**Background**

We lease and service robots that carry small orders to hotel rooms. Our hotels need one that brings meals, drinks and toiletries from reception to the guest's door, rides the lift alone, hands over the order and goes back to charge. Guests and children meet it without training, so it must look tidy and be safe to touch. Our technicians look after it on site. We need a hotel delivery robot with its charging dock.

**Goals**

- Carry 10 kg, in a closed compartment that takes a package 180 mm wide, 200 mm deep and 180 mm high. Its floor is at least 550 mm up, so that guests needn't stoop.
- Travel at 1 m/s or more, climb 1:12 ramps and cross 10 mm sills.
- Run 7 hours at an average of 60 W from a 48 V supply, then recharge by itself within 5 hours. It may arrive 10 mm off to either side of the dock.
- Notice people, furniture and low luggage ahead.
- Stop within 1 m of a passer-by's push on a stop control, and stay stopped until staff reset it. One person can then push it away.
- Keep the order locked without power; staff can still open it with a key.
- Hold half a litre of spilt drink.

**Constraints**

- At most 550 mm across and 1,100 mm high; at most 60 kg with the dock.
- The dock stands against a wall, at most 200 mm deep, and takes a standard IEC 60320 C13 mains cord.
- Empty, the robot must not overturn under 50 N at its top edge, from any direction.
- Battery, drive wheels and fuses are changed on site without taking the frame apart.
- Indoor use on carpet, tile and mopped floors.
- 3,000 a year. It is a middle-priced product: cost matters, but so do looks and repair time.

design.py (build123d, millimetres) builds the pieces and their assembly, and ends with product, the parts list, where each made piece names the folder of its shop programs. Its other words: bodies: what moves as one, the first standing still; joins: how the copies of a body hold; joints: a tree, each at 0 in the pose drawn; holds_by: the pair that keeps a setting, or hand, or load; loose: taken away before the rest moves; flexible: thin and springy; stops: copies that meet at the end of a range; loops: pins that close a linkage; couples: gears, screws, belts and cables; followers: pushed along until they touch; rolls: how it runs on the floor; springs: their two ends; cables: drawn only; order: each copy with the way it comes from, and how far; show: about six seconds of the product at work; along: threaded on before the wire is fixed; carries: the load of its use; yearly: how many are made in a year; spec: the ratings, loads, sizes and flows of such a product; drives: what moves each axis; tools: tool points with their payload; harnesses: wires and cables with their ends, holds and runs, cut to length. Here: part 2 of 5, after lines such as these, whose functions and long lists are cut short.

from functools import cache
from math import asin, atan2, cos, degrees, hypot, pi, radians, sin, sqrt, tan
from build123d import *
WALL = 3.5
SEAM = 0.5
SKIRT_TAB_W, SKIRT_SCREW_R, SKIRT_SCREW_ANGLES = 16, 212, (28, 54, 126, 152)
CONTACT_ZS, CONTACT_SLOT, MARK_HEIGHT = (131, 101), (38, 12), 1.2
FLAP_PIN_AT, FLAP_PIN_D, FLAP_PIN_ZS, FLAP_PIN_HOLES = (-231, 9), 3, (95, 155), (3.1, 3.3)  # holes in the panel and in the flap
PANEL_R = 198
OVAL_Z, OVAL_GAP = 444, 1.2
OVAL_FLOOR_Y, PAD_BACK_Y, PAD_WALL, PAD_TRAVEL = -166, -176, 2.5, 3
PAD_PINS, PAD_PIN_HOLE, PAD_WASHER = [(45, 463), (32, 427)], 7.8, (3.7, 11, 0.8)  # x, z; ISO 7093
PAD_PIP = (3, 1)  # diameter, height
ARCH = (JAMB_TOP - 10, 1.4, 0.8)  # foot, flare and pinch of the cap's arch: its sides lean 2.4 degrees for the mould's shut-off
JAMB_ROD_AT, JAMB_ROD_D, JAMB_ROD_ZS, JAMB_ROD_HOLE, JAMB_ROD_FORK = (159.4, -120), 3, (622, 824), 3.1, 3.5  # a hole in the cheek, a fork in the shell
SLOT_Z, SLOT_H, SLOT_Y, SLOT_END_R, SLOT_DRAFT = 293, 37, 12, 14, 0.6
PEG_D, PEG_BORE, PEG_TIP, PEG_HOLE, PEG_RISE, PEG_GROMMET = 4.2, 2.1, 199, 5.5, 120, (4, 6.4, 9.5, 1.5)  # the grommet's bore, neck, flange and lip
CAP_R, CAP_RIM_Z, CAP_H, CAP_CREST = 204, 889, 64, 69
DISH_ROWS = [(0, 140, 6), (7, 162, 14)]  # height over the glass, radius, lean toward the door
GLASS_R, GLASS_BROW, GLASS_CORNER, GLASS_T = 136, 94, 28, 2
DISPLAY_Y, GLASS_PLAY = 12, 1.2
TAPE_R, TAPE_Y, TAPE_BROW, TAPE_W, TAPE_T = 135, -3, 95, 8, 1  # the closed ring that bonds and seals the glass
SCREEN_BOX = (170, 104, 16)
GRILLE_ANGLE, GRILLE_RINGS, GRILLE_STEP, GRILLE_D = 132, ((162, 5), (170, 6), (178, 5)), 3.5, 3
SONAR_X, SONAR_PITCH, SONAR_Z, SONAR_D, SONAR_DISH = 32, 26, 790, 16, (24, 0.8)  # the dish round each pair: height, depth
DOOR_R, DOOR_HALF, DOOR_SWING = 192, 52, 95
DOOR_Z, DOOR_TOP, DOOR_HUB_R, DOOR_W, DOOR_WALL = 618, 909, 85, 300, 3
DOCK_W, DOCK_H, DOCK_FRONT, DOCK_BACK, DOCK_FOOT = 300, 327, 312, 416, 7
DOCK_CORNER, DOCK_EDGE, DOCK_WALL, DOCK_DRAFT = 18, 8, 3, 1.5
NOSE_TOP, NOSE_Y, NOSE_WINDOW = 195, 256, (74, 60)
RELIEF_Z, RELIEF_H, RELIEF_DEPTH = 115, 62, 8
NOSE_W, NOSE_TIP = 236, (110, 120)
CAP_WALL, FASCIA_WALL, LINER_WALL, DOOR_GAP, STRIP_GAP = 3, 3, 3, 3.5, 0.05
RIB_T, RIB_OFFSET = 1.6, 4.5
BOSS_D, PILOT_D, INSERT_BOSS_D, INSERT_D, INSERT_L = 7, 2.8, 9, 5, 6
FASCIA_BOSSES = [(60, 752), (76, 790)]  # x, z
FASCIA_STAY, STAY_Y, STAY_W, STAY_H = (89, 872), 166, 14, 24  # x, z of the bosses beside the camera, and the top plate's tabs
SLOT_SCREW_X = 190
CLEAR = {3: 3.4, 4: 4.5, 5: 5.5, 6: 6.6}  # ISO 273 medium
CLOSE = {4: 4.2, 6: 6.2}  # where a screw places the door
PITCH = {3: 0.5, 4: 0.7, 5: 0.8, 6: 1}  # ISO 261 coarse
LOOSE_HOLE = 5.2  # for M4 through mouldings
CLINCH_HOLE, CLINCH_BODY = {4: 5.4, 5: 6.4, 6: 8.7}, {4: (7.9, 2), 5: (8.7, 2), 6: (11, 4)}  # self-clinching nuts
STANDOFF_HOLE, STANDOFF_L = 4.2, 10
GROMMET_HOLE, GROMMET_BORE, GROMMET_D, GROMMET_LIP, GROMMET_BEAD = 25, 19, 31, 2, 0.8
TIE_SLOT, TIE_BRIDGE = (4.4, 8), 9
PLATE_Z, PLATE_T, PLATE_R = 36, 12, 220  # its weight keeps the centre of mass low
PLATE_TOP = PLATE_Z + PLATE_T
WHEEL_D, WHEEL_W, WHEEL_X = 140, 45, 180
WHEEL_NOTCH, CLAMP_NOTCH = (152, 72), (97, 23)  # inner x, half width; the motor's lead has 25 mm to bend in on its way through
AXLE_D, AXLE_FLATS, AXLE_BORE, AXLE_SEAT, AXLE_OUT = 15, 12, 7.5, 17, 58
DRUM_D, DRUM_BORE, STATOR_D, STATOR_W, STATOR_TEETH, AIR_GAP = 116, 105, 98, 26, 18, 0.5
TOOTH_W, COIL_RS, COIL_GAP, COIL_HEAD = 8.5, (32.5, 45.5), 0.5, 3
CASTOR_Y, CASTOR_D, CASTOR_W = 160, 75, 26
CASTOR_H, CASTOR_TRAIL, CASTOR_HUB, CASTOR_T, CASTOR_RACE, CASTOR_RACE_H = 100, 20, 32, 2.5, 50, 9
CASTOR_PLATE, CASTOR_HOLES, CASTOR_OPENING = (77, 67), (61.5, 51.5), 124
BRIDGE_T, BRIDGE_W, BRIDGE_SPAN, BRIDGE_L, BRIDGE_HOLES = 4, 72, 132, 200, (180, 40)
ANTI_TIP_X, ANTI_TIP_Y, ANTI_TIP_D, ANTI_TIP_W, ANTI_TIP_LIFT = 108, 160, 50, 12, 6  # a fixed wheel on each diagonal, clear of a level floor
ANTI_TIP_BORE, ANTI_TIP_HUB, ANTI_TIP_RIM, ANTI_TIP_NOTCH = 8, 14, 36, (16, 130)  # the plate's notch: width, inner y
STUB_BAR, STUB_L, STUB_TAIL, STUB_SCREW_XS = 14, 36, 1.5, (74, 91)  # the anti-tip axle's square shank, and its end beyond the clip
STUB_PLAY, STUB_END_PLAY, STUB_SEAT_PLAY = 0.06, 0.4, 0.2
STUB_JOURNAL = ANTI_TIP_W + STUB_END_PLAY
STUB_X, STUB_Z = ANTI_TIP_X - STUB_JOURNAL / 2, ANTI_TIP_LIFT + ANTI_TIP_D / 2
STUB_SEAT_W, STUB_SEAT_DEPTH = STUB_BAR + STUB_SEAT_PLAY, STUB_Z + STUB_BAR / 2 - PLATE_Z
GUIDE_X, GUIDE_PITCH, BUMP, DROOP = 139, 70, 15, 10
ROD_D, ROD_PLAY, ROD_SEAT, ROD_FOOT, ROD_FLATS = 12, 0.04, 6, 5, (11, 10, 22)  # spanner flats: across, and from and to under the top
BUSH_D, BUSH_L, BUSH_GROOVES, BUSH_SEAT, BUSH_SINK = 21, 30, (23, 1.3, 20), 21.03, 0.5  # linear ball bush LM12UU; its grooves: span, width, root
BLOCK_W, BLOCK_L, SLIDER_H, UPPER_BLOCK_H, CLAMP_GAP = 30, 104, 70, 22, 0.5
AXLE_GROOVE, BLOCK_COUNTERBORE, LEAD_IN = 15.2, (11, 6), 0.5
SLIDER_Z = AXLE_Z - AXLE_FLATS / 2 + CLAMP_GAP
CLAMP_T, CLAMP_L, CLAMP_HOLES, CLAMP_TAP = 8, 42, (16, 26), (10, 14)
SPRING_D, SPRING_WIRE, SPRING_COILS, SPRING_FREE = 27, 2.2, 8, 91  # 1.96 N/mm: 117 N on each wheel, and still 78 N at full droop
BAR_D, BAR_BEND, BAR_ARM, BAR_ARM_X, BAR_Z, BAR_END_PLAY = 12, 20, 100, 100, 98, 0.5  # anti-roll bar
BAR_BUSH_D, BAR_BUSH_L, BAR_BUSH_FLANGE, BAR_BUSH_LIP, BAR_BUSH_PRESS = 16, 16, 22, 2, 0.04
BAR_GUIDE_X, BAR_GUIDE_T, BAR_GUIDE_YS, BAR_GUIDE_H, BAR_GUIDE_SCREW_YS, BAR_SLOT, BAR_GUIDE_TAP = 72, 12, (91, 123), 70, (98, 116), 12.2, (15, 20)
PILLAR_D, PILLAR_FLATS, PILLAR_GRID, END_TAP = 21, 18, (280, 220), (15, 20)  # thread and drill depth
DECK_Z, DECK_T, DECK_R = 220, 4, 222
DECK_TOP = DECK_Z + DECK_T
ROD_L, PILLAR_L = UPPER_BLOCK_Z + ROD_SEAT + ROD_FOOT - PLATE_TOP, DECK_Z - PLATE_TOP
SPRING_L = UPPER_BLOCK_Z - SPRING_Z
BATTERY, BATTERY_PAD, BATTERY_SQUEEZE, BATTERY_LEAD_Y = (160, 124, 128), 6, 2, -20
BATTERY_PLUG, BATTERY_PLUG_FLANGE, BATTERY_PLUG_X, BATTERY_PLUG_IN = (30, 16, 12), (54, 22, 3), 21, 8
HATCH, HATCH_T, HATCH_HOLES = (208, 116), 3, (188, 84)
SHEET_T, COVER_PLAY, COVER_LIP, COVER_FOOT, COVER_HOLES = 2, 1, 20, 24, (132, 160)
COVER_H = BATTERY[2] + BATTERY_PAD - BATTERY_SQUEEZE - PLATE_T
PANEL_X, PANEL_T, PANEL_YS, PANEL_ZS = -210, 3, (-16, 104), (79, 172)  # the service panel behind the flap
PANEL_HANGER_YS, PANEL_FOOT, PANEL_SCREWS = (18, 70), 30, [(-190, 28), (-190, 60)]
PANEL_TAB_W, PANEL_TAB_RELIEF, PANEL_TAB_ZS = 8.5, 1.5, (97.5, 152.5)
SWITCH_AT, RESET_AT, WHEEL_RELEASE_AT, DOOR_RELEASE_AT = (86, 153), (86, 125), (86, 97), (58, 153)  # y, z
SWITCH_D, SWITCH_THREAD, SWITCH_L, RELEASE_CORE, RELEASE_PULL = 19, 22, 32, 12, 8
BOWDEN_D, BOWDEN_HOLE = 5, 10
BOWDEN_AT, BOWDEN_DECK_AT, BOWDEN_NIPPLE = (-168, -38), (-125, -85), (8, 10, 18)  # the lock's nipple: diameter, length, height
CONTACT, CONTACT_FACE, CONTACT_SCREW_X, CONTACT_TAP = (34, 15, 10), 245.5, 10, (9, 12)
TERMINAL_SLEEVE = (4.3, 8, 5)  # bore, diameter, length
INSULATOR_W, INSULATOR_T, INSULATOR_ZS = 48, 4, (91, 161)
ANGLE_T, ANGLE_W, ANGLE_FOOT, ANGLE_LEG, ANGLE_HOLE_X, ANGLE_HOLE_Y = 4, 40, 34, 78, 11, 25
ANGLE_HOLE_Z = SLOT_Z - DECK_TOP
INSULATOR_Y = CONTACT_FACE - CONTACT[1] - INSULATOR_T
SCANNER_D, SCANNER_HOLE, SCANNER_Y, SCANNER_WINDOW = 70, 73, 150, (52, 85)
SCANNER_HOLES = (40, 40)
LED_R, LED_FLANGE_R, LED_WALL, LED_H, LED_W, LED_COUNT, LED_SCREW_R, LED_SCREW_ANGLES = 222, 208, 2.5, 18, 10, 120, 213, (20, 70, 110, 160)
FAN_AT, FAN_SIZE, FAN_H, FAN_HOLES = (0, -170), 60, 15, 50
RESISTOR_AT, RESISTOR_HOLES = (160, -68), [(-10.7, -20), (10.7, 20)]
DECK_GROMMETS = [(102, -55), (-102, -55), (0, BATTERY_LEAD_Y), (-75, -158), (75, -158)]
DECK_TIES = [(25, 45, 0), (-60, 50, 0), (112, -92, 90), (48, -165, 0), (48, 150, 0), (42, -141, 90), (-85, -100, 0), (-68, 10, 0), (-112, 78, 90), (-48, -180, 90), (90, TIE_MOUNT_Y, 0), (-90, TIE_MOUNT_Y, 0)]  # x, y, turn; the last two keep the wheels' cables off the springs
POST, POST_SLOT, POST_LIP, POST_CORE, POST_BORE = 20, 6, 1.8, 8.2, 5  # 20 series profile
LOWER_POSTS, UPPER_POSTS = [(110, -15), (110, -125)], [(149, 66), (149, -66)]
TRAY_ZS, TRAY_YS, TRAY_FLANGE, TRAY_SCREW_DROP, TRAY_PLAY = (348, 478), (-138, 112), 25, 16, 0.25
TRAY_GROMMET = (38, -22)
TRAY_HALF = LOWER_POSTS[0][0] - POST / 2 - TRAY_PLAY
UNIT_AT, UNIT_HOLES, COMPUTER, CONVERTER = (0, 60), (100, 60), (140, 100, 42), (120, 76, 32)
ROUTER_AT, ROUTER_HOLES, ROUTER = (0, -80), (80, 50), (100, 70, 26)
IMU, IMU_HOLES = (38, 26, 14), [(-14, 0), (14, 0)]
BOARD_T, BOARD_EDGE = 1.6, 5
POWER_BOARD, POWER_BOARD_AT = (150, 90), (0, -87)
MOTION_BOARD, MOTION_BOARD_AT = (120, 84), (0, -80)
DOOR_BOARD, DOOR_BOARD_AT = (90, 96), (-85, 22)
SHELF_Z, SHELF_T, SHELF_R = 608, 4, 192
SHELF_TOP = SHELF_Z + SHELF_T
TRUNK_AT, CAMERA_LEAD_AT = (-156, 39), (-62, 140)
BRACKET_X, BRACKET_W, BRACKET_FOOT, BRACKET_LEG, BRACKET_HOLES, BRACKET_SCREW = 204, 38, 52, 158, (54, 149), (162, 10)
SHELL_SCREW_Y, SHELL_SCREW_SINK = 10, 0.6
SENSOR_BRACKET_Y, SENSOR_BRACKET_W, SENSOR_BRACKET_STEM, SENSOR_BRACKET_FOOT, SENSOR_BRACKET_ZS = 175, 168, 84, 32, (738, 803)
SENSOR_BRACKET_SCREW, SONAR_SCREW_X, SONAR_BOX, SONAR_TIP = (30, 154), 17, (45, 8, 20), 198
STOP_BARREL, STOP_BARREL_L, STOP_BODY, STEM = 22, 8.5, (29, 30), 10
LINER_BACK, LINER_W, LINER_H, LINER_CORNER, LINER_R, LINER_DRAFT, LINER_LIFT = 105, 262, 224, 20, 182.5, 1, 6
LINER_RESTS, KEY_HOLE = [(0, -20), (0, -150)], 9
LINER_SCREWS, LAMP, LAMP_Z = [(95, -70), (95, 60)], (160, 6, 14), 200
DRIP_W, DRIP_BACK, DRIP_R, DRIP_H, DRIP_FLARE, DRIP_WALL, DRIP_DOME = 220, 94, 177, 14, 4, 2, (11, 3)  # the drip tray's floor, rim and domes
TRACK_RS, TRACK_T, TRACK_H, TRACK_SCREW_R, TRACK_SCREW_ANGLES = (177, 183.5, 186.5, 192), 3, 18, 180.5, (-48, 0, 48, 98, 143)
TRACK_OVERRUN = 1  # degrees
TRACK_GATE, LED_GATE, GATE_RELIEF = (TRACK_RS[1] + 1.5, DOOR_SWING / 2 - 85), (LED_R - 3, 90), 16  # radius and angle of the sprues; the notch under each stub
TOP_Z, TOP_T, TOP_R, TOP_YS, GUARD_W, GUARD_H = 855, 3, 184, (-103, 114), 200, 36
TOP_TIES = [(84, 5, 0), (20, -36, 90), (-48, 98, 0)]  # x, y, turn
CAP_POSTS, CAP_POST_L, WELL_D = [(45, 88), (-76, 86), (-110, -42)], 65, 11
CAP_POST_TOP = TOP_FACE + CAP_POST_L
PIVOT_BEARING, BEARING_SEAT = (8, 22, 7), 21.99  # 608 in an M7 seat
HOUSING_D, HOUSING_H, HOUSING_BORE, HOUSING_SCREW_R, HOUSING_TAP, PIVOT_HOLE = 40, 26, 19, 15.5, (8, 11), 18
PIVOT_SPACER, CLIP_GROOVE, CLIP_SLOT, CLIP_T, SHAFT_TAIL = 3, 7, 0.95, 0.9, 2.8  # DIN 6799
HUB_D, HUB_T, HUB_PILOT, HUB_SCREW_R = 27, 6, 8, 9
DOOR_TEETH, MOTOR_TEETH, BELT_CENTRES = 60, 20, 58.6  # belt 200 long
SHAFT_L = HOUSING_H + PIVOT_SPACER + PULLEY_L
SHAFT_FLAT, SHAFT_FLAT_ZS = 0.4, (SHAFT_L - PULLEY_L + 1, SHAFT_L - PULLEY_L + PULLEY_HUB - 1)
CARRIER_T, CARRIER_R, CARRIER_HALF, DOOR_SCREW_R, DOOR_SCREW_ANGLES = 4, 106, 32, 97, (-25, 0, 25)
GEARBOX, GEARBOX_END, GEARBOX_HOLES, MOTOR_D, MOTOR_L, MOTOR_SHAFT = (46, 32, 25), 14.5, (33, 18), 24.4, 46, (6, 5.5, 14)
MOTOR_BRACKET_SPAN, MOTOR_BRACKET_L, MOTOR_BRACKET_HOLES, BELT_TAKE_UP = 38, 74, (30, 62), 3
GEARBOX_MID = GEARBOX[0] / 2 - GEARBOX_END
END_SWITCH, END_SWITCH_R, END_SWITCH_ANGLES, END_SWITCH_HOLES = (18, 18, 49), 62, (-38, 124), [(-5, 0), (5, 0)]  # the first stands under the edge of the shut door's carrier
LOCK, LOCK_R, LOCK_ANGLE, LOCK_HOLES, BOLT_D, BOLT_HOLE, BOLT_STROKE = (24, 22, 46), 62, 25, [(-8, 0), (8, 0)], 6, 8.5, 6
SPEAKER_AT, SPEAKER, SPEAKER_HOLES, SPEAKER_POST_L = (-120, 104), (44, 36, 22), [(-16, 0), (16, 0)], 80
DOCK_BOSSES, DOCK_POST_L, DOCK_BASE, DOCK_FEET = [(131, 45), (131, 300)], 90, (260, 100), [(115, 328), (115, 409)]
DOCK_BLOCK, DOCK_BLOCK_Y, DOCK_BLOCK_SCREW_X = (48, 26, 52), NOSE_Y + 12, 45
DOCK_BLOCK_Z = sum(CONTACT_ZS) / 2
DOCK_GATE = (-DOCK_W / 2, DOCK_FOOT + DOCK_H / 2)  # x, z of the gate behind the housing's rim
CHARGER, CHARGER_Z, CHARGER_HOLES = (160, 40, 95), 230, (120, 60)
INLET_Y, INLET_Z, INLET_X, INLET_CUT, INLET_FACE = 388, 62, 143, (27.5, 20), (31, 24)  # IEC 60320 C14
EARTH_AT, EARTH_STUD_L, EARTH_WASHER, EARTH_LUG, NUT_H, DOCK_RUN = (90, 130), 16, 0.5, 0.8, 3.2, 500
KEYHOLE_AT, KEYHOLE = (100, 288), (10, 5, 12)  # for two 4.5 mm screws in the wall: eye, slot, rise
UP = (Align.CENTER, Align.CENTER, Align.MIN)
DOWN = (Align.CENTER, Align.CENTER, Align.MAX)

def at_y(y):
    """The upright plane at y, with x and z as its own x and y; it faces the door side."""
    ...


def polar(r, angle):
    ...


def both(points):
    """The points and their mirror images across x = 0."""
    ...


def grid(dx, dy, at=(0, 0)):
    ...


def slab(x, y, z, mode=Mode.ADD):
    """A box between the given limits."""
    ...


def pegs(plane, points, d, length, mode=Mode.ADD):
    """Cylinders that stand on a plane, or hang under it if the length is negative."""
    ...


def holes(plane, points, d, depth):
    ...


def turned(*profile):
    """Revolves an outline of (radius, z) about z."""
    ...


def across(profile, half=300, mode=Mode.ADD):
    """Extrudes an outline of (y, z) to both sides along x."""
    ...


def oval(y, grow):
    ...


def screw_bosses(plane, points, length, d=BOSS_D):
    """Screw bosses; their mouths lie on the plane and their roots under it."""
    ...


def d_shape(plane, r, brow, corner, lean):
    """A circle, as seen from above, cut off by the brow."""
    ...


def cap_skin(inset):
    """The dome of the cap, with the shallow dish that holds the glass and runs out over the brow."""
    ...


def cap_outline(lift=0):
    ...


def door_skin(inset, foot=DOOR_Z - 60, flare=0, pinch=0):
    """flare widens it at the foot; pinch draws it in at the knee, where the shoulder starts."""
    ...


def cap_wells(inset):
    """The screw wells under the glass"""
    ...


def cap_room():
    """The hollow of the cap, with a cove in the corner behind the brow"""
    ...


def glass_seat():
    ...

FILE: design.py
def make_top_cap():
    grille = [polar(r, side * GRILLE_ANGLE - 90 + (k - (n - 1) / 2) * GRILLE_STEP) for side in (1, -1) for r, n in GRILLE_RINGS for k in range(n)]
    with BuildPart() as cap:
        add(cap_skin(0))
        across(cap_outline(), mode=Mode.INTERSECT)
        add(cap_room(), mode=Mode.SUBTRACT)
        add(door_skin(-DOOR_GAP, *ARCH), mode=Mode.SUBTRACT)
        add(glass_seat(), mode=Mode.SUBTRACT)
        with BuildSketch(Plane.XY.offset(DOOR_TOP)):
            with Locations((0, DISPLAY_Y + 1)):
                RectangleRounded(SCREEN_BOX[0] + 4, SCREEN_BOX[1] + 6, 5)
        extrude(amount=80, taper=-1, mode=Mode.SUBTRACT)
        add(cap_wells(CAP_WALL))
        add(cap_wells(0), mode=Mode.SUBTRACT)
        holes(Plane.XY.offset(CAP_POST_TOP), CAP_POSTS, LOOSE_HOLE, 5)
        holes(Plane.XY.offset(CAP_RIM_Z + 40), grille, GRILLE_D, 70)
    return cap.part


def make_screen_glass():
    with BuildPart() as glass:
        extrude(d_shape(Plane.XY, GLASS_R, GLASS_BROW, GLASS_CORNER, DISH_ROWS[0][2]), amount=-GLASS_T)
    return glass.part


def tape_outline(inset):
    with BuildSketch() as outline:
        with Locations((0, TAPE_Y)):
            Circle(TAPE_R - inset)
        with Locations((0, inset - TAPE_BROW - TAPE_R)):
            Rectangle(3 * TAPE_R, 2 * TAPE_R, mode=Mode.SUBTRACT)
        fillet(outline.vertices().group_by(Axis.Y)[0], GLASS_CORNER - inset)
    return outline.sketch


def make_glass_tape():
    """Double-sided closed-cell tape in one ring without a joint, so that what is spilt on the glass stays outside"""
    with BuildPart() as tape:
        extrude(tape_outline(0), amount=TAPE_T)
        extrude(tape_outline(TAPE_W), amount=TAPE_T, mode=Mode.SUBTRACT)
    return tape.part


def door_sector(inset=0):
    """The door's share of the full round."""
    with BuildPart() as sector:
        with BuildSketch(Plane.XY.offset(DOOR_Z + inset)):
            with Locations((0, -inset)):
                Polygon((0, 0), polar(900, -90 - DOOR_HALF), polar(900, -90 + DOOR_HALF), align=None)
            Circle(DOOR_HUB_R + inset, mode=Mode.SUBTRACT)
        extrude(amount=700)
    return sector.part


def make_door(drilled=True):
    with BuildPart() as door:
        add(door_skin(0))
        add(door_sector(), mode=Mode.INTERSECT)
        Box(DOOR_W, 2 * DOOR_W, 1000, align=UP, mode=Mode.INTERSECT)  # bevels the leading edges
        add(door_skin(DOOR_WALL), mode=Mode.SUBTRACT)
        if drilled:
            holes(Plane.XY.offset(DOOR_TOP), DOOR_SCREWS, CLOSE[4], -2 * DOOR_WALL)
    return door.part


@cache
def pad_skin(inset):
    with BuildPart() as skin:
        loft([oval(PAD_BACK_Y + inset, -OVAL_GAP - inset), oval(-205, -OVAL_GAP - 0.5 - inset)])
        Cylinder(PANEL_R - inset, 1000, align=UP, mode=Mode.INTERSECT)
        if inset:
            fillet(skin.edges() - skin.faces().sort_by(Axis.Y)[-1].edges(), PAD_WALL / 2)
    return skin.part


def make_stop_pad():
    """Floats on four pins: struck at an edge, it rocks about the far pins and still drives the button home."""
    mouths = Plane((0, OVAL_FLOOR_Y + WALL, 0), (-1, 0, 0), (0, 1, 0))
    with BuildPart() as inside:
        add(screw_bosses(mouths, both(PAD_PINS), 40))
        with Locations(*[mouths.location * Pos(*p) for p in both(PAD_PINS)]):
            Cone(PILOT_D / 2 - 0.35, PILOT_D / 2 + 0.05, 40, align=DOWN, mode=Mode.SUBTRACT)
        with Locations(mouths.offset(-STOP_BARREL_L - PAD_TRAVEL) * Pos(0, OVAL_Z)):
            Cone(PAD_PIP[0] / 2 + 0.3, PAD_PIP[0] / 2, 30, align=DOWN)
        for turn in (0, 90):  # crossed ribs behind the pip, which alone presses the button
            with BuildSketch(mouths.offset(-STOP_BARREL_L - PAD_TRAVEL - PAD_PIP[1])):
                with Locations((0, OVAL_Z)):
                    Rectangle(STOP_BARREL - 2, RIB_T, rotation=turn)
            extrude(amount=-30, taper=-0.6)
        Cylinder(PANEL_R - 1, 1000, align=UP, mode=Mode.INTERSECT)
    with BuildPart() as pad:
        add(pad_skin(0))
        add(pad_skin(PAD_WALL), mode=Mode.SUBTRACT)
        add(inside.part)
        fillet(pad.edges(Select.NEW), PAD_WALL / 4)
    return pad.part

@cache
def dock_skin(inset):
    mid = DOCK_FOOT + DOCK_H / 2
    with BuildPart() as skin:
        for y in (DOCK_BACK + inset, DOCK_FRONT + inset):
            less = inset + (DOCK_BACK - y) * tan(radians(DOCK_DRAFT))
            with BuildSketch(at_y(y)):
                with Locations((0, mid)):
                    RectangleRounded(DOCK_W - 2 * less, DOCK_H - 2 * less, DOCK_CORNER - less)
        loft(ruled=True)
        fillet(skin.faces().sort_by(Axis.Y)[0].edges(), DOCK_EDGE - inset)
        with BuildSketch(at_y(DOCK_FRONT + inset)):
            with Locations((0, (NOSE_TOP + DOCK_FOOT + 14) / 2)):
                RectangleRounded(NOSE_W - 0.6 * inset, NOSE_TOP - DOCK_FOOT - 14 - 1.2 * inset, 12)
        with BuildSketch(at_y(NOSE_Y + inset)):
            with Locations((0, DOCK_BLOCK_Z - 8)):
                RectangleRounded(NOSE_TIP[0] - 0.6 * inset, NOSE_TIP[1] - 1.2 * inset, 12)
        loft(ruled=True)
        tip, front = skin.faces().filter_by(Plane.XZ).sort_by(Axis.Y)[:2]
        fillet(front.inner_wires()[0].edges(), DOCK_WALL / 2 + inset)
        fillet(skin.faces().sort_by(Axis.Y)[0].edges(), 1.5 * DOCK_WALL - inset)
    return skin.part


def rim_notches():
    """In the rim of the dock: the window of the mains inlet on the right, the relief for the cord on the left."""
    front, half = INLET_Y - INLET_FACE[0] / 2 - 2, INLET_FACE[1] / 2 + 2
    with BuildPart() as notches:
        with BuildSketch(Plane.YZ.offset(INLET_X - 3)):
            Polygon((front, INLET_Z - half), (DOCK_BACK + 1, INLET_Z - half - 3), (DOCK_BACK + 1, INLET_Z + half + 3), (front, INLET_Z + half), align=None)
        extrude(amount=20)
        with BuildSketch(Plane.YZ.offset(-DOCK_W / 2)):
            with Locations((DOCK_BACK, RELIEF_Z)):
                Trapezoid(RELIEF_H + 4 * RELIEF_DEPTH, 2 * RELIEF_DEPTH, 45, rotation=90)
        extrude(amount=10, both=True)
    return notches.part


def make_dock_housing():
    posts, block = Plane.XZ.offset(DOCK_POST_L - DOCK_BACK).rotated((0, 0, 180)), at_y(DOCK_BLOCK_Y).rotated((0, 0, 180))
    block_screws = both([(DOCK_BLOCK_SCREW_X, DOCK_BLOCK_Z)])
    post_depth, block_depth = DOCK_BACK - DOCK_POST_L - DOCK_FRONT - DOCK_WALL, DOCK_BLOCK_Y - NOSE_Y - DOCK_WALL
    with BuildPart() as housing:
        add(dock_skin(0))
        add(dock_skin(DOCK_WALL), mode=Mode.SUBTRACT)
        add(screw_bosses(posts, both(DOCK_BOSSES), post_depth + 1, INSERT_BOSS_D))
        holes(posts, both(DOCK_BOSSES), INSERT_D, -post_depth)
        add(screw_bosses(block, block_screws, block_depth + 1))
        holes(block, block_screws, PILOT_D, -block_depth)
        with BuildSketch(at_y(NOSE_Y - 1)):
            with Locations((0, DOCK_BLOCK_Z)):
                RectangleRounded(*NOSE_WINDOW, 5)
        extrude(amount=-DOCK_WALL - 2, mode=Mode.SUBTRACT)
        add(rim_notches(), mode=Mode.SUBTRACT)
    return housing.part


# Sheet metal


def folded(plane, line, t, width):
    """Sheet bent square along its middle line, with an inside radius of one thickness."""
    points = [Vector(*p) for p in line]
    ways = [(b - a).normalized() for a, b in zip(points, points[1:])]
    lefts = [Vector(-w.Y, w.X) * t / 2 for w in ways]
    shifts = [lefts[0], *(a + b for a, b in zip(lefts, lefts[1:])), lefts[-1]]
    right, left = ([p + s * side for p, s in zip(points, shifts)] for side in (-1, 1))
    with BuildSketch(plane) as section:
        Polygon(*right, *left[::-1], align=None)
        for corner, before, after in zip(points[1:], ways, ways[1:]):
            for side, radius in ((1, t), (-1, 2 * t)):
                fillet(section.vertices().sort_by_distance(corner + (after - before) * side * t / 2)[0], radius)
    extrude(section.sketch, amount=width / 2, both=True)


def pierce(points, d, plane=Plane.XY):
    """Holes through the sheet that lies at the plane."""
    holes(plane.offset(-PLATE_T / 2), points, d, 1.5 * PLATE_T)


def tie_slots(places):
    """A slot on each side of a bridge for a cable tie; unturned, the cable runs along y."""
    with BuildSketch() as slots:
        with Locations(*[Location((x, y), turn) for x, y, turn in places]):
            with GridLocations(TIE_BRIDGE, 0, 2, 1):
                SlotOverall(TIE_SLOT[1], TIE_SLOT[0], rotation=90)
    extrude(slots.sketch, amount=PLATE_T, mode=Mode.SUBTRACT)


def shifted(points, at):
    return [(at[0] + x, at[1] + y) for x, y in points]


def from_door(r, angles):
    """Points on a circle, in degrees from the middle of the door toward +x."""
    return [polar(r, a - 90) for a in angles]


def board_holes(size, at=(0, 0)):
    return grid(size[0] - 2 * BOARD_EDGE, size[1] - 2 * BOARD_EDGE, at)


GUIDES = both([(GUIDE_X, -GUIDE_PITCH / 2), (GUIDE_X, GUIDE_PITCH / 2)])
PILLARS = grid(*PILLAR_GRID)
BAR_GUIDE_SCREWS = both([(BAR_GUIDE_X, y) for y in BAR_GUIDE_SCREW_YS])
BATTERY_PLUG_SCREWS = both([(BATTERY_PLUG_X, BATTERY_LEAD_Y)])
BRIDGE_SCREWS = grid(*BRIDGE_HOLES, (0, -CASTOR_Y)) + grid(*BRIDGE_HOLES, (0, CASTOR_Y))
ANTI_TIPS = both([(ANTI_TIP_X, -ANTI_TIP_Y), (ANTI_TIP_X, ANTI_TIP_Y)])
STUB_SCREWS = both([(x, y) for x in STUB_SCREW_XS for y in (-ANTI_TIP_Y, ANTI_TIP_Y)])
SKIRT_SCREWS = [polar(SKIRT_SCREW_R, a + turn) for turn in (180, 0) for a in SKIRT_SCREW_ANGLES]
LED_SCREWS = [polar(LED_SCREW_R, a + turn) for turn in (0, 180) for a in LED_SCREW_ANGLES]
ANGLE_X, ANGLE_Y = SLOT_SCREW_X - ANGLE_HOLE_X, SLOT_Y - LINER_WALL
LINER_ANGLE_SCREWS = both([(ANGLE_X + dx, ANGLE_Y - ANGLE_HOLE_Y) for dx in (-ANGLE_HOLE_X, ANGLE_HOLE_X)])
CONTACT_ANGLE_SCREWS = both([(ANGLE_HOLE_X, INSULATOR_Y - ANGLE_HOLE_Y)])
TERMINALS = [(CONTACT_SCREW_X, z) for z in CONTACT_ZS]
CONTROLS = [SWITCH_AT, RESET_AT, WHEEL_RELEASE_AT, DOOR_RELEASE_AT]
BRACKET_SCREWS = grid(2 * BRACKET_SCREW[0], 2 * BRACKET_SCREW[1])
BRACKET_NUTS = both([(SHELL_SCREW_Y, h) for h in BRACKET_HOLES])
TRACK_SCREWS = from_door(TRACK_SCREW_R, TRACK_SCREW_ANGLES)
DOOR_SCREWS = from_door(DOOR_SCREW_R, DOOR_SCREW_ANGLES)
HOUSING_SCREWS = from_door(HOUSING_SCREW_R, (0, 120, 240))
HUB_SCREWS = from_door(HUB_SCREW_R, (60, 180, 300))
END_SWITCHES = from_door(END_SWITCH_R, END_SWITCH_ANGLES)
END_SWITCH_SCREWS = [p for at in END_SWITCHES for p in shifted(END_SWITCH_HOLES, at)]
LOCK_AT = polar(LOCK_R, LOCK_ANGLE - 90)
SPEAKER_POSTS = shifted(SPEAKER_HOLES, SPEAKER_AT)
MOTOR_AT = (GEARBOX_MID, BELT_CENTRES)
SONAR_SCREWS = both([(SONAR_X + dx, SONAR_Z) for dx in (-SONAR_SCREW_X, SONAR_SCREW_X)])
LINER_AT = Location((0, LINER_BACK, SHELF_TOP + LINER_LIFT), (-LINER_DRAFT, 0, 0))


def make_bottom_plate(seats=True):
    with BuildPart() as plate:
        with BuildSketch() as outline:
            Circle(PLATE_R)
            for x, half in (WHEEL_NOTCH, CLAMP_NOTCH):  # wheels and clamps come out downward
                with Locations(*both([(x + 50, 0)])):
                    Rectangle(100, 2 * half, mode=Mode.SUBTRACT)
            Rectangle(BATTERY[0] + 2 * COVER_PLAY, BATTERY[1] + 2 * COVER_PLAY, mode=Mode.SUBTRACT)  # so does the battery
            width, inner = ANTI_TIP_NOTCH
            with GridLocations(2 * ANTI_TIP_X, PLATE_R + inner, 2, 2):  # and so do the anti-tip wheels
                Rectangle(width, PLATE_R - inner, mode=Mode.SUBTRACT)
            fillet(outline.vertices(), 6)
            for end in (1, -1):  # room for the castors to swing
                SlotCenterPoint((0, end * PLATE_R), (0, end * CASTOR_Y), CASTOR_OPENING, mode=Mode.SUBTRACT)
            horns = outline.vertices().group_by(Axis.Y)
            fillet(horns[0] + horns[-1], 6)
        extrude(amount=PLATE_T)
        pierce(GUIDES + PILLARS, CLEAR[6])
        pierce(BAR_GUIDE_SCREWS, CLEAR[5])
        pierce(BRIDGE_SCREWS, 6)
        pierce(SKIRT_SCREWS + grid(*COVER_HOLES), 4)
        pierce(grid(*HATCH_HOLES) + STUB_SCREWS, 5)
        if seats:
            holes(Plane.XY.offset(PLATE_T), GUIDES, ROD_D + ROD_PLAY, -ROD_FOOT)
            wall = [(STUB_SEAT_W / 2 + LEAD_IN, 0), (STUB_SEAT_W / 2, LEAD_IN), (STUB_SEAT_W / 2, STUB_SEAT_DEPTH)]
            for y in (-ANTI_TIP_Y, ANTI_TIP_Y):  # grooves in the underside hold the anti-tip axles square
                across([(y + side * dy, z) for side in (1, -1) for dy, z in wall[::side]], ANTI_TIP_X, Mode.SUBTRACT)
    return plate.part


def make_battery_hatch():
    with BuildPart() as hatch:
        with BuildSketch():
            RectangleRounded(*HATCH, 8)
        extrude(amount=HATCH_T)
        pierce(grid(*HATCH_HOLES), CLEAR[5] + 0.3)
    return hatch.part


def hat(span, length, height, t):
    """The middle line of a hat section whose crown has its underside at 0."""
    low = t / 2 - height
    return [(-length / 2, low), (-span / 2, low), (-span / 2, t / 2), (span / 2, t / 2), (span / 2, low), (length / 2, low)]


def make_castor_bridge():
    height = CASTOR_H - PLATE_TOP
    with BuildPart() as bridge:
        folded(Plane.XZ, hat(BRIDGE_SPAN, BRIDGE_L, height, BRIDGE_T), BRIDGE_T, BRIDGE_W)
        pierce(grid(*CASTOR_HOLES), CLINCH_HOLE[6])
        pierce(grid(*BRIDGE_HOLES), CLEAR[6] + 0.6, Plane.XY.offset(-height))
    return bridge.part


def make_axle_clamp():
    with BuildPart() as clamp:
        with BuildSketch():
            RectangleRounded(BLOCK_W, CLAMP_L, 3)
        extrude(amount=CLAMP_T)
        pierce(grid(*CLAMP_HOLES), CLEAR[5])
    return clamp.part


def make_bar_guide(drilled=True):
    """Lies flat: x runs along the robot's y, and y is the height. The anti-roll bar turns and slides in its slot"""
    near, far = BAR_GUIDE_YS
    with BuildPart() as guide:
        with BuildSketch():
            with Locations(((near + far) / 2, BAR_GUIDE_H / 2)):
                RectangleRounded(far - near, BAR_GUIDE_H, 2)
            SlotCenterPoint((near, BAR_Z - PLATE_TOP), (BAR_ARM + 1, BAR_Z - PLATE_TOP), BAR_SLOT, mode=Mode.SUBTRACT)
        extrude(amount=BAR_GUIDE_T)
        if drilled:
            tapped(Plane.XZ, [(y, BAR_GUIDE_T / 2) for y in BAR_GUIDE_SCREW_YS], 5, BAR_GUIDE_TAP)
    return guide.part


def make_battery_cover():
    end, side = (v / 2 + COVER_PLAY + SHEET_T / 2 for v in BATTERY[:2])
    length, width = BATTERY[0] - 4 * SHEET_T, BATTERY[1] - 12 * SHEET_T
    with BuildPart() as cover:
        folded(Plane.YZ, hat(2 * side, 2 * (side + COVER_FOOT), COVER_H, SHEET_T), SHEET_T, length)
        folded(Plane.XZ, [(-end, -COVER_LIP), (-end, SHEET_T / 2), (end, SHEET_T / 2), (end, -COVER_LIP)], SHEET_T, width)
        with Locations((0, BATTERY_LEAD_Y)):
            Box(BATTERY_PLUG[0] + 2, BATTERY_PLUG[1] + 2, SHEET_T, align=UP, mode=Mode.SUBTRACT)
        pierce(BATTERY_PLUG_SCREWS, 3)
        pierce(grid(*COVER_HOLES), LOOSE_HOLE, Plane.XY.offset(-COVER_H))
    return cover.part


def notched_disc(r, t, stubs):
    """A round plate with a notch in its rim under each sprue stub."""
    with BuildSketch() as disc:
        Circle(r)
        with Locations(*stubs):
            Circle(GATE_RELIEF / 2, mode=Mode.SUBTRACT)
        fillet([v for stub in stubs for v in disc.vertices().sort_by_distance(stub) if (Vector(v) - stub).length < GATE_RELIEF and abs(Vector(v).length - r) < 0.01], 3)
    extrude(disc.sketch, amount=t)


def make_deck():
    with BuildPart() as deck:
        notched_disc(DECK_R, DECK_T, [polar(LED_GATE[0], LED_GATE[1] + turn) for turn in (0, 180)])
        pierce(PILLARS + both([(GUIDE_X, 0)]) + both(LOWER_POSTS), CLEAR[6])
        pierce(DECK_GROMMETS, GROMMET_HOLE)
        pierce([FAN_AT], FAN_SIZE - 4)
        pierce(grid(*SCANNER_HOLES, (0, SCANNER_Y)), CLEAR[3])
        pierce(board_holes(POWER_BOARD, POWER_BOARD_AT), STANDOFF_HOLE)
        pierce(LINER_ANGLE_SCREWS + CONTACT_ANGLE_SCREWS + PANEL_SCREWS, 4)
        pierce([BOWDEN_DECK_AT], BOWDEN_HOLE)
        pierce(LED_SCREWS + grid(FAN_HOLES, FAN_HOLES, FAN_AT) + shifted(RESISTOR_HOLES, RESISTOR_AT), 3)
        tie_slots(DECK_TIES)
    return deck.part


def make_angle_bracket():
    with BuildPart() as bracket:
        folded(Plane.YZ, [(-ANGLE_FOOT, ANGLE_T / 2), (-ANGLE_T / 2, ANGLE_T / 2), (-ANGLE_T / 2, ANGLE_LEG)], ANGLE_T, ANGLE_W)
        pierce(both([(ANGLE_HOLE_X, -ANGLE_HOLE_Y)]), CLEAR[4])
        pierce(both([(ANGLE_HOLE_X, ANGLE_HOLE_Z)]), 4, Plane.XZ)
    return bracket.part


def make_service_panel():
    """Lies on its face: x runs along the robot's y, and y is the height. It hangs from the deck, and keeps fingers off the left wheel"""
    (pin_x, pin_y), (low, high), mid = FLAP_PIN_AT, PANEL_TAB_ZS, PANEL_T / 2
    tip = pin_x - PANEL_X - PANEL_TAB_W / 2
    with BuildPart() as panel:
        with BuildSketch():
            with Locations((sum(PANEL_YS) / 2, sum(PANEL_ZS) / 2)):
                RectangleRounded(PANEL_YS[1] - PANEL_YS[0], PANEL_ZS[1] - PANEL_ZS[0], 6)
            for root, edge in ((low + 2 * PANEL_T, PANEL_ZS[0]), (high - 2 * PANEL_T, PANEL_ZS[1])):  # reliefs of the hinge tabs
                with Locations((pin_y, edge)):
                    RectangleRounded(PANEL_TAB_W + 2 * PANEL_TAB_RELIEF, 2 * abs(root - edge), 1, mode=Mode.SUBTRACT)
        extrude(amount=PANEL_T)
        folded(Plane.YZ.offset(pin_y), [(low, tip), (low, mid), (high, mid), (high, tip)], PANEL_T, PANEL_TAB_W)
        fillet(panel.edges().filter_by(Axis.Y).group_by(Axis.Z)[0], PANEL_TAB_W / 2 - 0.5)
        folded(Plane.YZ.offset(sum(PANEL_HANGER_YS) / 2), [(high, mid), (DECK_Z - mid, mid), (DECK_Z - mid, PANEL_FOOT)], PANEL_T, PANEL_HANGER_YS[1] - PANEL_HANGER_YS[0])
        pierce(CONTROLS, SWITCH_D + 0.4)
        pierce([(y, x - PANEL_X) for x, y in PANEL_SCREWS], CLEAR[4], at_y(DECK_Z))
        for z in PANEL_TAB_ZS:
            pierce([(pin_y, pin_x - PANEL_X)], FLAP_PIN_HOLES[0], at_y(z))
    return panel.part


def make_board_shelf():
    side = TRAY_HALF - SHEET_T / 2
    with BuildPart() as tray:
        folded(at_y(sum(TRAY_YS) / 2), [(-side, -TRAY_FLANGE), (-side, SHEET_T / 2), (side, SHEET_T / 2), (side, -TRAY_FLANGE)], SHEET_T, TRAY_YS[1] - TRAY_YS[0])
        holes(Plane.YZ.offset(-150), [(y, -TRAY_SCREW_DROP) for _, y in LOWER_POSTS], CLINCH_HOLE[5], 300)
        pierce(grid(*UNIT_HOLES, UNIT_AT) + grid(*ROUTER_HOLES, ROUTER_AT), CLEAR[4])
        pierce(IMU_HOLES, CLEAR[3])
        pierce(both([TRAY_GROMMET]), GROMMET_HOLE)
        pierce(board_holes(MOTION_BOARD, MOTION_BOARD_AT), STANDOFF_HOLE)
    return tray.part


def make_compartment_shelf():
    with BuildPart() as shelf:
        notched_disc(SHELF_R, SHELF_T, [polar(TRACK_GATE[0] + 2, TRACK_GATE[1])])
        pierce(both(LOWER_POSTS), CLEAR[6])
        pierce(both(UPPER_POSTS), CLOSE[6])
        pierce([TRUNK_AT, CAMERA_LEAD_AT], GROMMET_HOLE)
        pierce([BOWDEN_AT], BOWDEN_HOLE)
        pierce(BRACKET_SCREWS + both(LINER_SCREWS), CLINCH_HOLE[4])
        pierce(both([SENSOR_BRACKET_SCREW]), CLEAR[4])
        pierce(TRACK_SCREWS, 3)
    return shelf.part


def make_shell_bracket():
    leg = BRACKET_X - SHEET_T / 2
    with BuildPart() as bracket:
        folded(Plane.XZ, [(BRACKET_X - BRACKET_FOOT, SHEET_T / 2), (leg, SHEET_T / 2), (leg, BRACKET_LEG)], SHEET_T, BRACKET_W)
        pierce(BRACKET_SCREWS[2:], CLEAR[4])
        pierce(BRACKET_NUTS, CLINCH_HOLE[4], Plane.YZ.offset(leg))
        pierce(both([(SHELL_SCREW_Y, PEG_RISE)]), PEG_GROMMET[1], Plane.YZ.offset(leg))
    return bracket.part


def make_sensor_bracket():
    neck, top = (z - SHELF_TOP for z in SENSOR_BRACKET_ZS)
    face = Plane.XZ.shift_origin((0, 0, -SHELF_TOP))
    with BuildPart() as bracket:
        folded(Plane.YZ, [(-SENSOR_BRACKET_FOOT, SHEET_T / 2), (-SHEET_T / 2, SHEET_T / 2), (-SHEET_T / 2, top)], SHEET_T, SENSOR_BRACKET_W + 2)
        with BuildSketch(Plane.XZ):
            with Locations((0, (neck + top) / 2)):
                RectangleRounded(SENSOR_BRACKET_W, top - neck, 5)
            Rectangle(SENSOR_BRACKET_STEM, 2 * neck)
        extrude(amount=SENSOR_BRACKET_W, both=True, mode=Mode.INTERSECT)
        pierce(both(FASCIA_BOSSES), CLEAR[4] - 0.2, face)
        pierce(SONAR_SCREWS, CLEAR[3], face)
        pierce(shifted(both([SENSOR_BRACKET_SCREW]), (0, -SENSOR_BRACKET_Y)), CLINCH_HOLE[4])
        pierce(both([(SONAR_X, SONAR_Z)]), SONAR_D + 2, face)
    return bracket.part


def make_top_plate():
    front, back = TOP_YS
    with BuildPart() as plate:
        with BuildSketch() as outline:
            Circle(TOP_R)
            with Locations((0, (front + 3 * TOP_T + back) / 2)):
                Rectangle(3 * TOP_R, back - front - 3 * TOP_T, mode=Mode.INTERSECT)
            fillet([v for v in outline.vertices() if abs(v.Y) > 1], 6)
        extrude(amount=TOP_T)
        folded(Plane.YZ, [(0, TOP_T / 2), (front + TOP_T / 2, TOP_T / 2), (front + TOP_T / 2, GUARD_H)], TOP_T, GUARD_W)  # finger guard
        for x, z in both([FASCIA_STAY]):  # tabs that hold the fascia beside the camera
            folded(Plane.YZ.offset(x), [(0, TOP_T / 2), (STAY_Y - TOP_T / 2, TOP_T / 2), (STAY_Y - TOP_T / 2, STAY_H)], TOP_T, STAY_W)
            pierce([(x, z - TOP_Z)], CLEAR[4], at_y(STAY_Y))
        pierce(both(UPPER_POSTS), CLOSE[6])
        pierce([(0, 0)], PIVOT_HOLE)
        pierce([TRUNK_AT], GROMMET_HOLE)
        pierce([BOWDEN_AT], BOWDEN_HOLE)
        pierce(HOUSING_SCREWS + SPEAKER_POSTS, CLEAR[4])
        pierce(CAP_POSTS, LOOSE_HOLE)
        pierce(END_SWITCH_SCREWS + shifted(LOCK_HOLES, LOCK_AT), CLEAR[3])
        pierce(board_holes(DOOR_BOARD, DOOR_BOARD_AT), STANDOFF_HOLE)
        pierce(grid(*MOTOR_BRACKET_HOLES, MOTOR_AT), 3)
        tie_slots(TOP_TIES)
    return plate.part

def make_motor_bracket():
    with BuildPart() as bracket:
        folded(Plane.YZ, hat(MOTOR_BRACKET_SPAN, MOTOR_BRACKET_L, HOUSING_H, SHEET_T), SHEET_T, GEARBOX[0])
        pierce(grid(*GEARBOX_HOLES), CLEAR[3])
        pierce([(-GEARBOX_MID, 0)], 11)
        with BuildSketch(Plane.XY.offset(-HOUSING_H)):  # slots to tighten the belt
            with GridLocations(*MOTOR_BRACKET_HOLES, 2, 2):
                SlotCenterToCenter(BELT_TAKE_UP, CLEAR[3], rotation=90)
        extrude(amount=SHEET_T, mode=Mode.SUBTRACT)
    return bracket.part


def make_door_carrier():
    tips, heels = from_door(CARRIER_R, (-CARRIER_HALF, 0, CARRIER_HALF)), from_door(HUB_D / 2 + 3, (113, 180, 247))
    with BuildPart() as carrier:
        with BuildSketch() as outline:
            with BuildLine():
                ThreePointArc(*tips)
                Line(tips[2], heels[0])
                ThreePointArc(*heels)
                Line(heels[2], tips[0])
            make_face()
            fillet(outline.vertices().group_by(Axis.Y)[0], 4)
        extrude(amount=CARRIER_T)
        pierce([(0, 0)], HUB_PILOT + 0.25)
        pierce(HUB_SCREWS, CLEAR[4])
        pierce(DOOR_SCREWS, 4)
        pierce([LOCK_AT], BOLT_HOLE)
    return carrier.part


def make_contact_insulator():
    with BuildPart() as insulator:
        with BuildSketch():
            with Locations((0, sum(INSULATOR_ZS) / 2)):
                RectangleRounded(INSULATOR_W, INSULATOR_ZS[1] - INSULATOR_ZS[0], 4)
        extrude(amount=INSULATOR_T)
        pierce([(-CONTACT_SCREW_X, z) for z in CONTACT_ZS] + both([(ANGLE_HOLE_X, DECK_Z - ANGLE_HOLE_Z)]), CLEAR[4])
        pierce(TERMINALS, TERMINAL_SLEEVE[1] + 0.3)  # the lugs are clamped through brass sleeves, metal on metal
    return insulator.part


def make_dock_back_plate():
    """Lies on its back: y is the height, and z points into the dock."""
    base = DOCK_FOOT - 1.5 * SHEET_T
    bottom, top, tab, tab_w = base + 5 * SHEET_T, DOCK_FOOT + DOCK_H - 1, INLET_X - SHEET_T / 2, INLET_FACE[1] + 16
    inlet = DOCK_BACK + SHEET_T - INLET_Y
    with BuildPart() as plate:
        with BuildSketch():
            with Locations((0, (bottom + top) / 2)):
                RectangleRounded(DOCK_W - 2, top - bottom, DOCK_CORNER - 1)
            with Locations((INLET_X + 4, INLET_Z)):
                Rectangle(22, tab_w + 3 * SHEET_T, mode=Mode.SUBTRACT)
            with Locations(DOCK_GATE):  # room for the stub of the housing's gate
                RectangleRounded(2 * (DOCK_WALL + SEAM), GATE_RELIEF, SHEET_T, mode=Mode.SUBTRACT)
        extrude(amount=SHEET_T)
        folded(Plane.YZ, [(bottom + 10, SHEET_T / 2), (base, SHEET_T / 2), (base, DOCK_BASE[1])], SHEET_T, DOCK_BASE[0])
        folded(at_y(INLET_Z), [(tab - 20, SHEET_T / 2), (tab, SHEET_T / 2), (tab, inlet + INLET_CUT[0] / 2 + 7)], SHEET_T, tab_w)
        with Locations((tab, INLET_Z, inlet)):
            Box(2 * SHEET_T, INLET_CUT[1], INLET_CUT[0], mode=Mode.SUBTRACT)
        pierce(both(DOCK_BOSSES), LOOSE_HOLE)
        pierce(grid(*CHARGER_HOLES, (0, CHARGER_Z)), CLEAR[4])
        pierce([EARTH_AT], 4)
        with BuildSketch():  # vents, and keyholes that hook it to the wall
            with Locations((0, DOCK_BOSSES[1][1]), (0, EARTH_AT[1])):
                with GridLocations(12, 0, 11, 1):
                    SlotOverall(28, 3.5, rotation=90)
            for x, z in both([KEYHOLE_AT]):
                with Locations((x, z)):
                    Circle(KEYHOLE[0] / 2)
                SlotCenterPoint((x, z + KEYHOLE[2] / 2), (x, z), KEYHOLE[1])
        extrude(amount=SHEET_T, mode=Mode.SUBTRACT)
    return plate.part


# Sawn, milled and turned pieces


def tapped(plane, points, size, depths):
    """Blind tapped holes under a plane: the thread, and the tap drill with its point."""
    thread, drilled = depths
    core = (size - PITCH[size]) / 2
    with BuildPart() as hole:
        turned((0, 0), (size / 2, 0), (size / 2, -thread), (core, -thread), (core, -drilled), (0, -drilled - core * tan(radians(31))))
    with Locations(plane):
        with Locations(*points):
            add(hole.part, mode=Mode.SUBTRACT)


UNDERSIDE = Plane.XY.rotated((0, 180, 0))
GUIDE_HOLES = [(0, -GUIDE_PITCH / 2), (0, GUIDE_PITCH / 2)]


def make_wheel_slider():
    with BuildPart() as slider:
        Box(BLOCK_W, BLOCK_L, SLIDER_H, align=UP)
        holes(Plane.XY, GUIDE_HOLES, BUSH_SEAT, SLIDER_H)
        chamfer(slider.edges().filter_by(GeomType.CIRCLE), LEAD_IN)
        Box(BLOCK_W, AXLE_GROOVE, AXLE_FLATS - CLAMP_GAP, align=UP, mode=Mode.SUBTRACT)
        tapped(UNDERSIDE, grid(*CLAMP_HOLES), 5, CLAMP_TAP)
        holes(Plane.YZ.offset(-BLOCK_W / 2), [(0, BAR_Z - SLIDER_Z)], BAR_BUSH_D, BAR_BUSH_L)
    return slider.part


def make_upper_block():
    with BuildPart() as block:
        Box(BLOCK_W, BLOCK_L, UPPER_BLOCK_H, align=UP)
        holes(Plane.XY, GUIDE_HOLES, ROD_D + ROD_PLAY, ROD_SEAT)
        chamfer(block.edges().filter_by(GeomType.CIRCLE).group_by(Axis.Z)[0], LEAD_IN)
        with Locations(*[(x, y, UPPER_BLOCK_H) for x, y in GUIDE_HOLES]):
            CounterBoreHole(CLEAR[6] / 2, BLOCK_COUNTERBORE[0] / 2, BLOCK_COUNTERBORE[1])
        Hole(6 / 2)
    return block.part


def tapped_bar(d, length):
    with BuildPart() as bar:
        Cylinder(d / 2, length, align=UP)
        chamfer(bar.edges().filter_by(GeomType.CIRCLE), LEAD_IN)
        for end in (UNDERSIDE, Plane.XY.offset(length)):
            tapped(end, [(0, 0)], 6, END_TAP)
    return bar.part


def make_guide_rod():
    flats, first, last = ROD_FLATS
    with BuildPart() as rod:
        add(tapped_bar(ROD_D, ROD_L))
        for side in (1, -1):
            slab((side * flats / 2, side * ROD_D), (-ROD_D, ROD_D), (ROD_L - last, ROD_L - first), Mode.SUBTRACT)
    return rod.part


def make_pillar():
    with BuildPart() as pillar:
        with BuildSketch():
            RegularPolygon(PILLAR_FLATS / 2, 6, major_radius=False)
        extrude(amount=PILLAR_L)
        add(tapped_bar(PILLAR_D, PILLAR_L), mode=Mode.INTERSECT)
    return pillar.part


def make_anti_tip_axle():
    """Square bar with a turned journal and a groove for a clip DIN 6799; the shoulder is at z = 0"""
    r, groove = (ANTI_TIP_BORE - STUB_PLAY) / 2, STUB_JOURNAL + CLIP_SLOT
    with BuildPart() as axle:
        Box(STUB_BAR, STUB_BAR, STUB_L, align=DOWN)
        turned((0, 0), (r, 0), (r, STUB_JOURNAL), (CLIP_GROOVE / 2, STUB_JOURNAL), (CLIP_GROOVE / 2, groove), (r, groove), (r, groove + STUB_TAIL), (0, groove + STUB_TAIL))
        chamfer(axle.edges().filter_by(GeomType.CIRCLE).sort_by(Axis.Z)[-1], LEAD_IN)
        holes(Plane.YZ.offset(-STUB_BAR / 2), [(0, x - STUB_X) for x in STUB_SCREW_XS], CLEAR[5], STUB_BAR)
    return axle.part


BAR_END = GUIDE_X - BLOCK_W / 2 + BAR_BUSH_L - BAR_END_PLAY


def make_anti_roll_bar():
    """Its ends turn in both sliders, so the wheels rise together and the body can't lean on its springs"""
    with BuildPart() as bar:
        with BuildLine():
            half = [(BAR_END, 0), (BAR_ARM_X, 0), (BAR_ARM_X, BAR_ARM)]
            FilletPolyline(*half, *[(-x, y) for x, y in half[::-1]], radius=BAR_BEND)
        with BuildSketch(Plane.YZ.offset(BAR_END)):
            Circle(BAR_D / 2)
        sweep()
        ends = bar.edges().filter_by(GeomType.CIRCLE).sort_by(lambda edge: edge.arc_center.X)
        chamfer([ends[0], ends[-1]], LEAD_IN)
    return bar.part


def straight_wire(d, zs):
    with BuildPart() as rod:
        Cylinder(d / 2, zs[1] - zs[0], align=UP)
        chamfer(rod.edges().filter_by(GeomType.CIRCLE), LEAD_IN)
    return rod.part


def make_jamb_rod():
    """Bonded into the ledges of a cheek; its foot stands in a fork of the shell below, and its head behind the skirt of the cap"""
    return straight_wire(JAMB_ROD_D, JAMB_ROD_ZS)


def make_flap_pin():
    """Bonded into the tabs of the service panel"""
    return straight_wire(FLAP_PIN_D, FLAP_PIN_ZS)


def post_outline():
    half, lip, core = POST / 2, POST / 2 - POST_LIP, POST_CORE / 2
    flank = [(core, 2.8), (lip - 1.4, 5.5), (lip, 5.5), (lip, POST_SLOT / 2), (half, POST_SLOT / 2), (half, half - 0.8)]
    side = [(x, -y) for x, y in flank[::-1]] + flank
    return [(x * c - y * s, x * s + y * c) for c, s in ((1, 0), (0, 1), (-1, 0), (0, -1)) for x, y in side]


def post(length):
    with BuildPart() as profile:
        with BuildSketch():
            Polygon(*post_outline(), align=None)
            Circle(POST_BORE / 2, mode=Mode.SUBTRACT)
        extrude(amount=length)
        for end in (UNDERSIDE, Plane.XY.offset(length)):
            holes(end, [(0, 0)], 6, -END_TAP[0])
    return profile.part


POST_HOLE_ZS = [z - TRAY_SCREW_DROP - DECK_TOP for z in TRAY_ZS]


def make_lower_post():
    with BuildPart() as upright:
        add(post(SHELF_Z - DECK_TOP))
        holes(Plane.YZ.offset(-POST / 2), [(0, z) for z in POST_HOLE_ZS], CLEAR[5], POST)  # they set the board shelves' heights
    return upright.part


def make_upper_post():
    return post(TOP_Z - SHELF_TOP)


def tube(bore, d, length):
    with BuildPart() as ring:
        Cylinder(d / 2, length, align=UP)
        Hole(bore / 2)
    return ring.part


def make_suspension_spring():
    """The room that the coils take as fitted"""
    return tube(SPRING_D - 2 * SPRING_WIRE, SPRING_D, SPRING_L)


def make_pivot_housing():
    with BuildPart() as housing:
        Cylinder(HOUSING_D / 2, HOUSING_H, align=UP)
        Hole(HOUSING_BORE / 2)
        for end in (UNDERSIDE, Plane.XY.offset(HOUSING_H)):
            holes(end, [(0, 0)], BEARING_SEAT, -PIVOT_BEARING[2])
        rims = housing.edges().filter_by(GeomType.CIRCLE).group_by(Axis.Z)
        chamfer(rims[0] + rims[-1], LEAD_IN)
        tapped(UNDERSIDE, HOUSING_SCREWS, 4, HOUSING_TAP)
    return housing.part


def make_door_shaft():
    r, top = PIVOT_BEARING[0] / 2, SHAFT_L + HUB_T
    with BuildPart() as shaft:
        turned((0, -SHAFT_TAIL), (r, -SHAFT_TAIL), (r, -CLIP_SLOT), (CLIP_GROOVE / 2, -CLIP_SLOT), (CLIP_GROOVE / 2, 0), (r, 0), (r, SHAFT_L), (HUB_D / 2, SHAFT_L), (HUB_D / 2, top), (HUB_PILOT / 2, top), (HUB_PILOT / 2, top + CARRIER_T), (0, top + CARRIER_T))
        ends = shaft.edges().filter_by(GeomType.CIRCLE).sort_by(Axis.Z)
        chamfer([ends[0], ends[-1]], LEAD_IN)
        holes(Plane.XY.offset(SHAFT_L), HUB_SCREWS, 4, HUB_T)
        slab((-2 * r, SHAFT_FLAT - r), (-r, r), SHAFT_FLAT_ZS, Mode.SUBTRACT)
    return shaft.part


# Hidden mouldings and boards


@cache
def liner_skin(inset, depth=320):
    with BuildPart() as skin:
        for y in (-inset, -depth - inset):
            grow = -y * tan(radians(LINER_DRAFT)) - inset
            with BuildSketch(at_y(y)):
                with Locations((0, LINER_H / 2)):
                    RectangleRounded(LINER_W + 2 * grow, LINER_H + 2 * grow, LINER_CORNER + grow)
        loft(ruled=True)
        fillet(skin.faces().sort_by(Axis.Y)[-1].edges(), 10 - inset)
    return skin.part


def liner_reach(inset=0):
    return LINER_AT.inverse() * Solid.make_cylinder(LINER_R - inset, 1000).rotate(Axis.Z, 90)


LINER_FLOOR = Plane(LINER_AT.inverse() * Location((0, 0, SHELF_TOP + LINER_LIFT)))


def make_compartment_liner(drilled=True):
    with BuildPart() as liner:
        add(liner_skin(0))
        add(liner_reach(), mode=Mode.INTERSECT)
        add(liner_skin(LINER_WALL), mode=Mode.SUBTRACT)
        pierce([(0, LAMP_Z)], 10, Plane.XZ)
        if drilled:
            pierce(both(LINER_SCREWS), LOOSE_HOLE, LINER_FLOOR)
            pierce(CAP_POSTS, KEY_HOLE, LINER_FLOOR.offset(LINER_H))  # a key reaches the cap's screws through the open door
    return liner.part


def drip_skin(inset):
    with BuildPart() as skin:
        for z in (inset, DRIP_H + inset):
            flare = DRIP_FLARE * z / DRIP_H - inset
            with BuildSketch(Plane.XY.offset(z)) as outline:
                Circle(DRIP_R + flare)
                with Locations((0, DRIP_BACK + flare)):
                    Rectangle(DRIP_W + 2 * (z - 1.4 * inset), 2 * DRIP_R, align=(Align.CENTER, Align.MAX), mode=Mode.INTERSECT)
                fillet(outline.vertices(), 12 + flare)
        loft(ruled=True)
        with Locations(*both(LINER_SCREWS)):
            Cone(DRIP_DOME[0] / 2 + 1.2 * inset, DRIP_DOME[0] / 2 - 0.6 + 0.8 * inset, DRIP_DOME[1] + inset, align=UP, mode=Mode.SUBTRACT)
    return skin.part


def make_drip_tray():
    """Holds 0.7 l and lifts out to be washed; its domes sit over the liner's screws"""
    with BuildPart() as tray:
        add(drip_skin(0))
        add(drip_skin(DRIP_WALL), mode=Mode.SUBTRACT)
    return tray.part


def make_door_track():
    inner, back, face, outer = TRACK_RS
    start, run = -90 - DOOR_HALF - TRACK_OVERRUN, 2 * (DOOR_HALF + TRACK_OVERRUN) + DOOR_SWING
    with BuildPart() as track:
        with BuildSketch(Plane.XZ.rotated((0, 0, start - 2))):
            Polygon((inner, 0), (outer, 0), (outer - 0.1, TRACK_T), (face, TRACK_T), (face - 0.2, TRACK_H), (back + 0.2, TRACK_H), (back, TRACK_T), (inner + 0.1, TRACK_T), align=None)
        revolve(axis=Axis.Z, revolution_arc=run + 4)
        with BuildSketch(Plane.XY.offset(TRACK_T)):  # end stops
            with PolarLocations((back + outer) / 2 + 0.3, 2, start - 0.4, run + 0.8, endpoint=True):
                Rectangle(outer - back - 1.4, 2.6)
        extrude(amount=TRACK_H - TRACK_T - 3, taper=1)
        pierce(TRACK_SCREWS, CLEAR[3] + 0.2)
    return track.part


def make_led_carrier():
    with BuildPart() as carrier:
        with BuildSketch(Plane.XZ.rotated((0, 0, 0.5))) as section:
            root = (LED_R - LED_WALL, LED_WALL)
            Polygon((LED_FLANGE_R, 0), (LED_R, 0), (LED_R - 0.2, LED_H), (LED_R - LED_WALL + 0.2, LED_H), root, (LED_FLANGE_R + 0.1, LED_WALL), align=None)
            fillet(section.vertices().sort_by_distance(root)[0], 0.6 * LED_WALL)
        revolve(axis=Axis.Z, revolution_arc=179)
        pierce(LED_SCREWS[:len(LED_SCREW_ANGLES)], CLEAR[3] + 0.4)
    return carrier.part


def board(size):
    with BuildPart() as laminate:
        with BuildSketch():
            RectangleRounded(*size, 3)
        extrude(amount=BOARD_T)
        pierce(board_holes(size), 3.2)
    return laminate.part


def make_power_board():
    return board(POWER_BOARD)


def make_motion_board():
    return board(MOTION_BOARD)


def make_door_board():
    return board(DOOR_BOARD)


# Bought units. The hub motor lies along z, with its axle toward +z.


def make_hub_motor_axle():
    shoulder = WHEEL_X - GUIDE_X - BLOCK_W / 2
    with BuildPart() as axle:
        pegs(Plane.XY.offset(shoulder), [(0, 0)], AXLE_SEAT, -shoulder - WHEEL_W / 2 + 3.5)
        with BuildSketch(Plane.XY.offset(shoulder)):
            Circle(AXLE_D / 2)
            Rectangle(AXLE_FLATS, AXLE_SEAT, mode=Mode.INTERSECT)
        extrude(amount=AXLE_OUT - shoulder)
        holes(Plane.XY.offset(AXLE_OUT), [(0, 0)], AXLE_BORE, -AXLE_OUT)
    return axle.part


def make_hub_motor_stator():
    with BuildPart() as stator:
        with BuildSketch():
            Circle(STATOR_D / 2)
            Circle(STATOR_D / 2 - 2.5, mode=Mode.SUBTRACT)
            with PolarLocations(STATOR_D / 2, STATOR_TEETH, 180 / STATOR_TEETH):
                Rectangle(8, 3, mode=Mode.SUBTRACT)
            with PolarLocations(STATOR_D / 2 - 11, STATOR_TEETH):
                Rectangle(20, TOOTH_W)
            Circle(STATOR_D / 2 - 18)
            Circle(STATOR_D / 2 - 24, mode=Mode.SUBTRACT)
        extrude(amount=STATOR_W / 2, both=True)
        Cylinder(STATOR_D / 2 - 24, 12)
        Hole(AXLE_SEAT / 2)
    return stator.part


def make_hub_motor_winding():
    """Each coil fills its half of the slots beside its tooth."""
    flank = [(r, r * tan(pi / STATOR_TEETH) - COIL_GAP / 2) for r in COIL_RS]
    with BuildPart() as winding:
        with BuildSketch():
            with PolarLocations(0, STATOR_TEETH):
                Polygon(*[(r, -half) for r, half in flank], *flank[::-1], align=None)
        extrude(amount=STATOR_W / 2 + COIL_HEAD, both=True)
        with PolarLocations(sum(COIL_RS) / 2, STATOR_TEETH):
            Box(COIL_RS[1] - COIL_RS[0], TOOTH_W, STATOR_W, mode=Mode.SUBTRACT)
    return winding.part
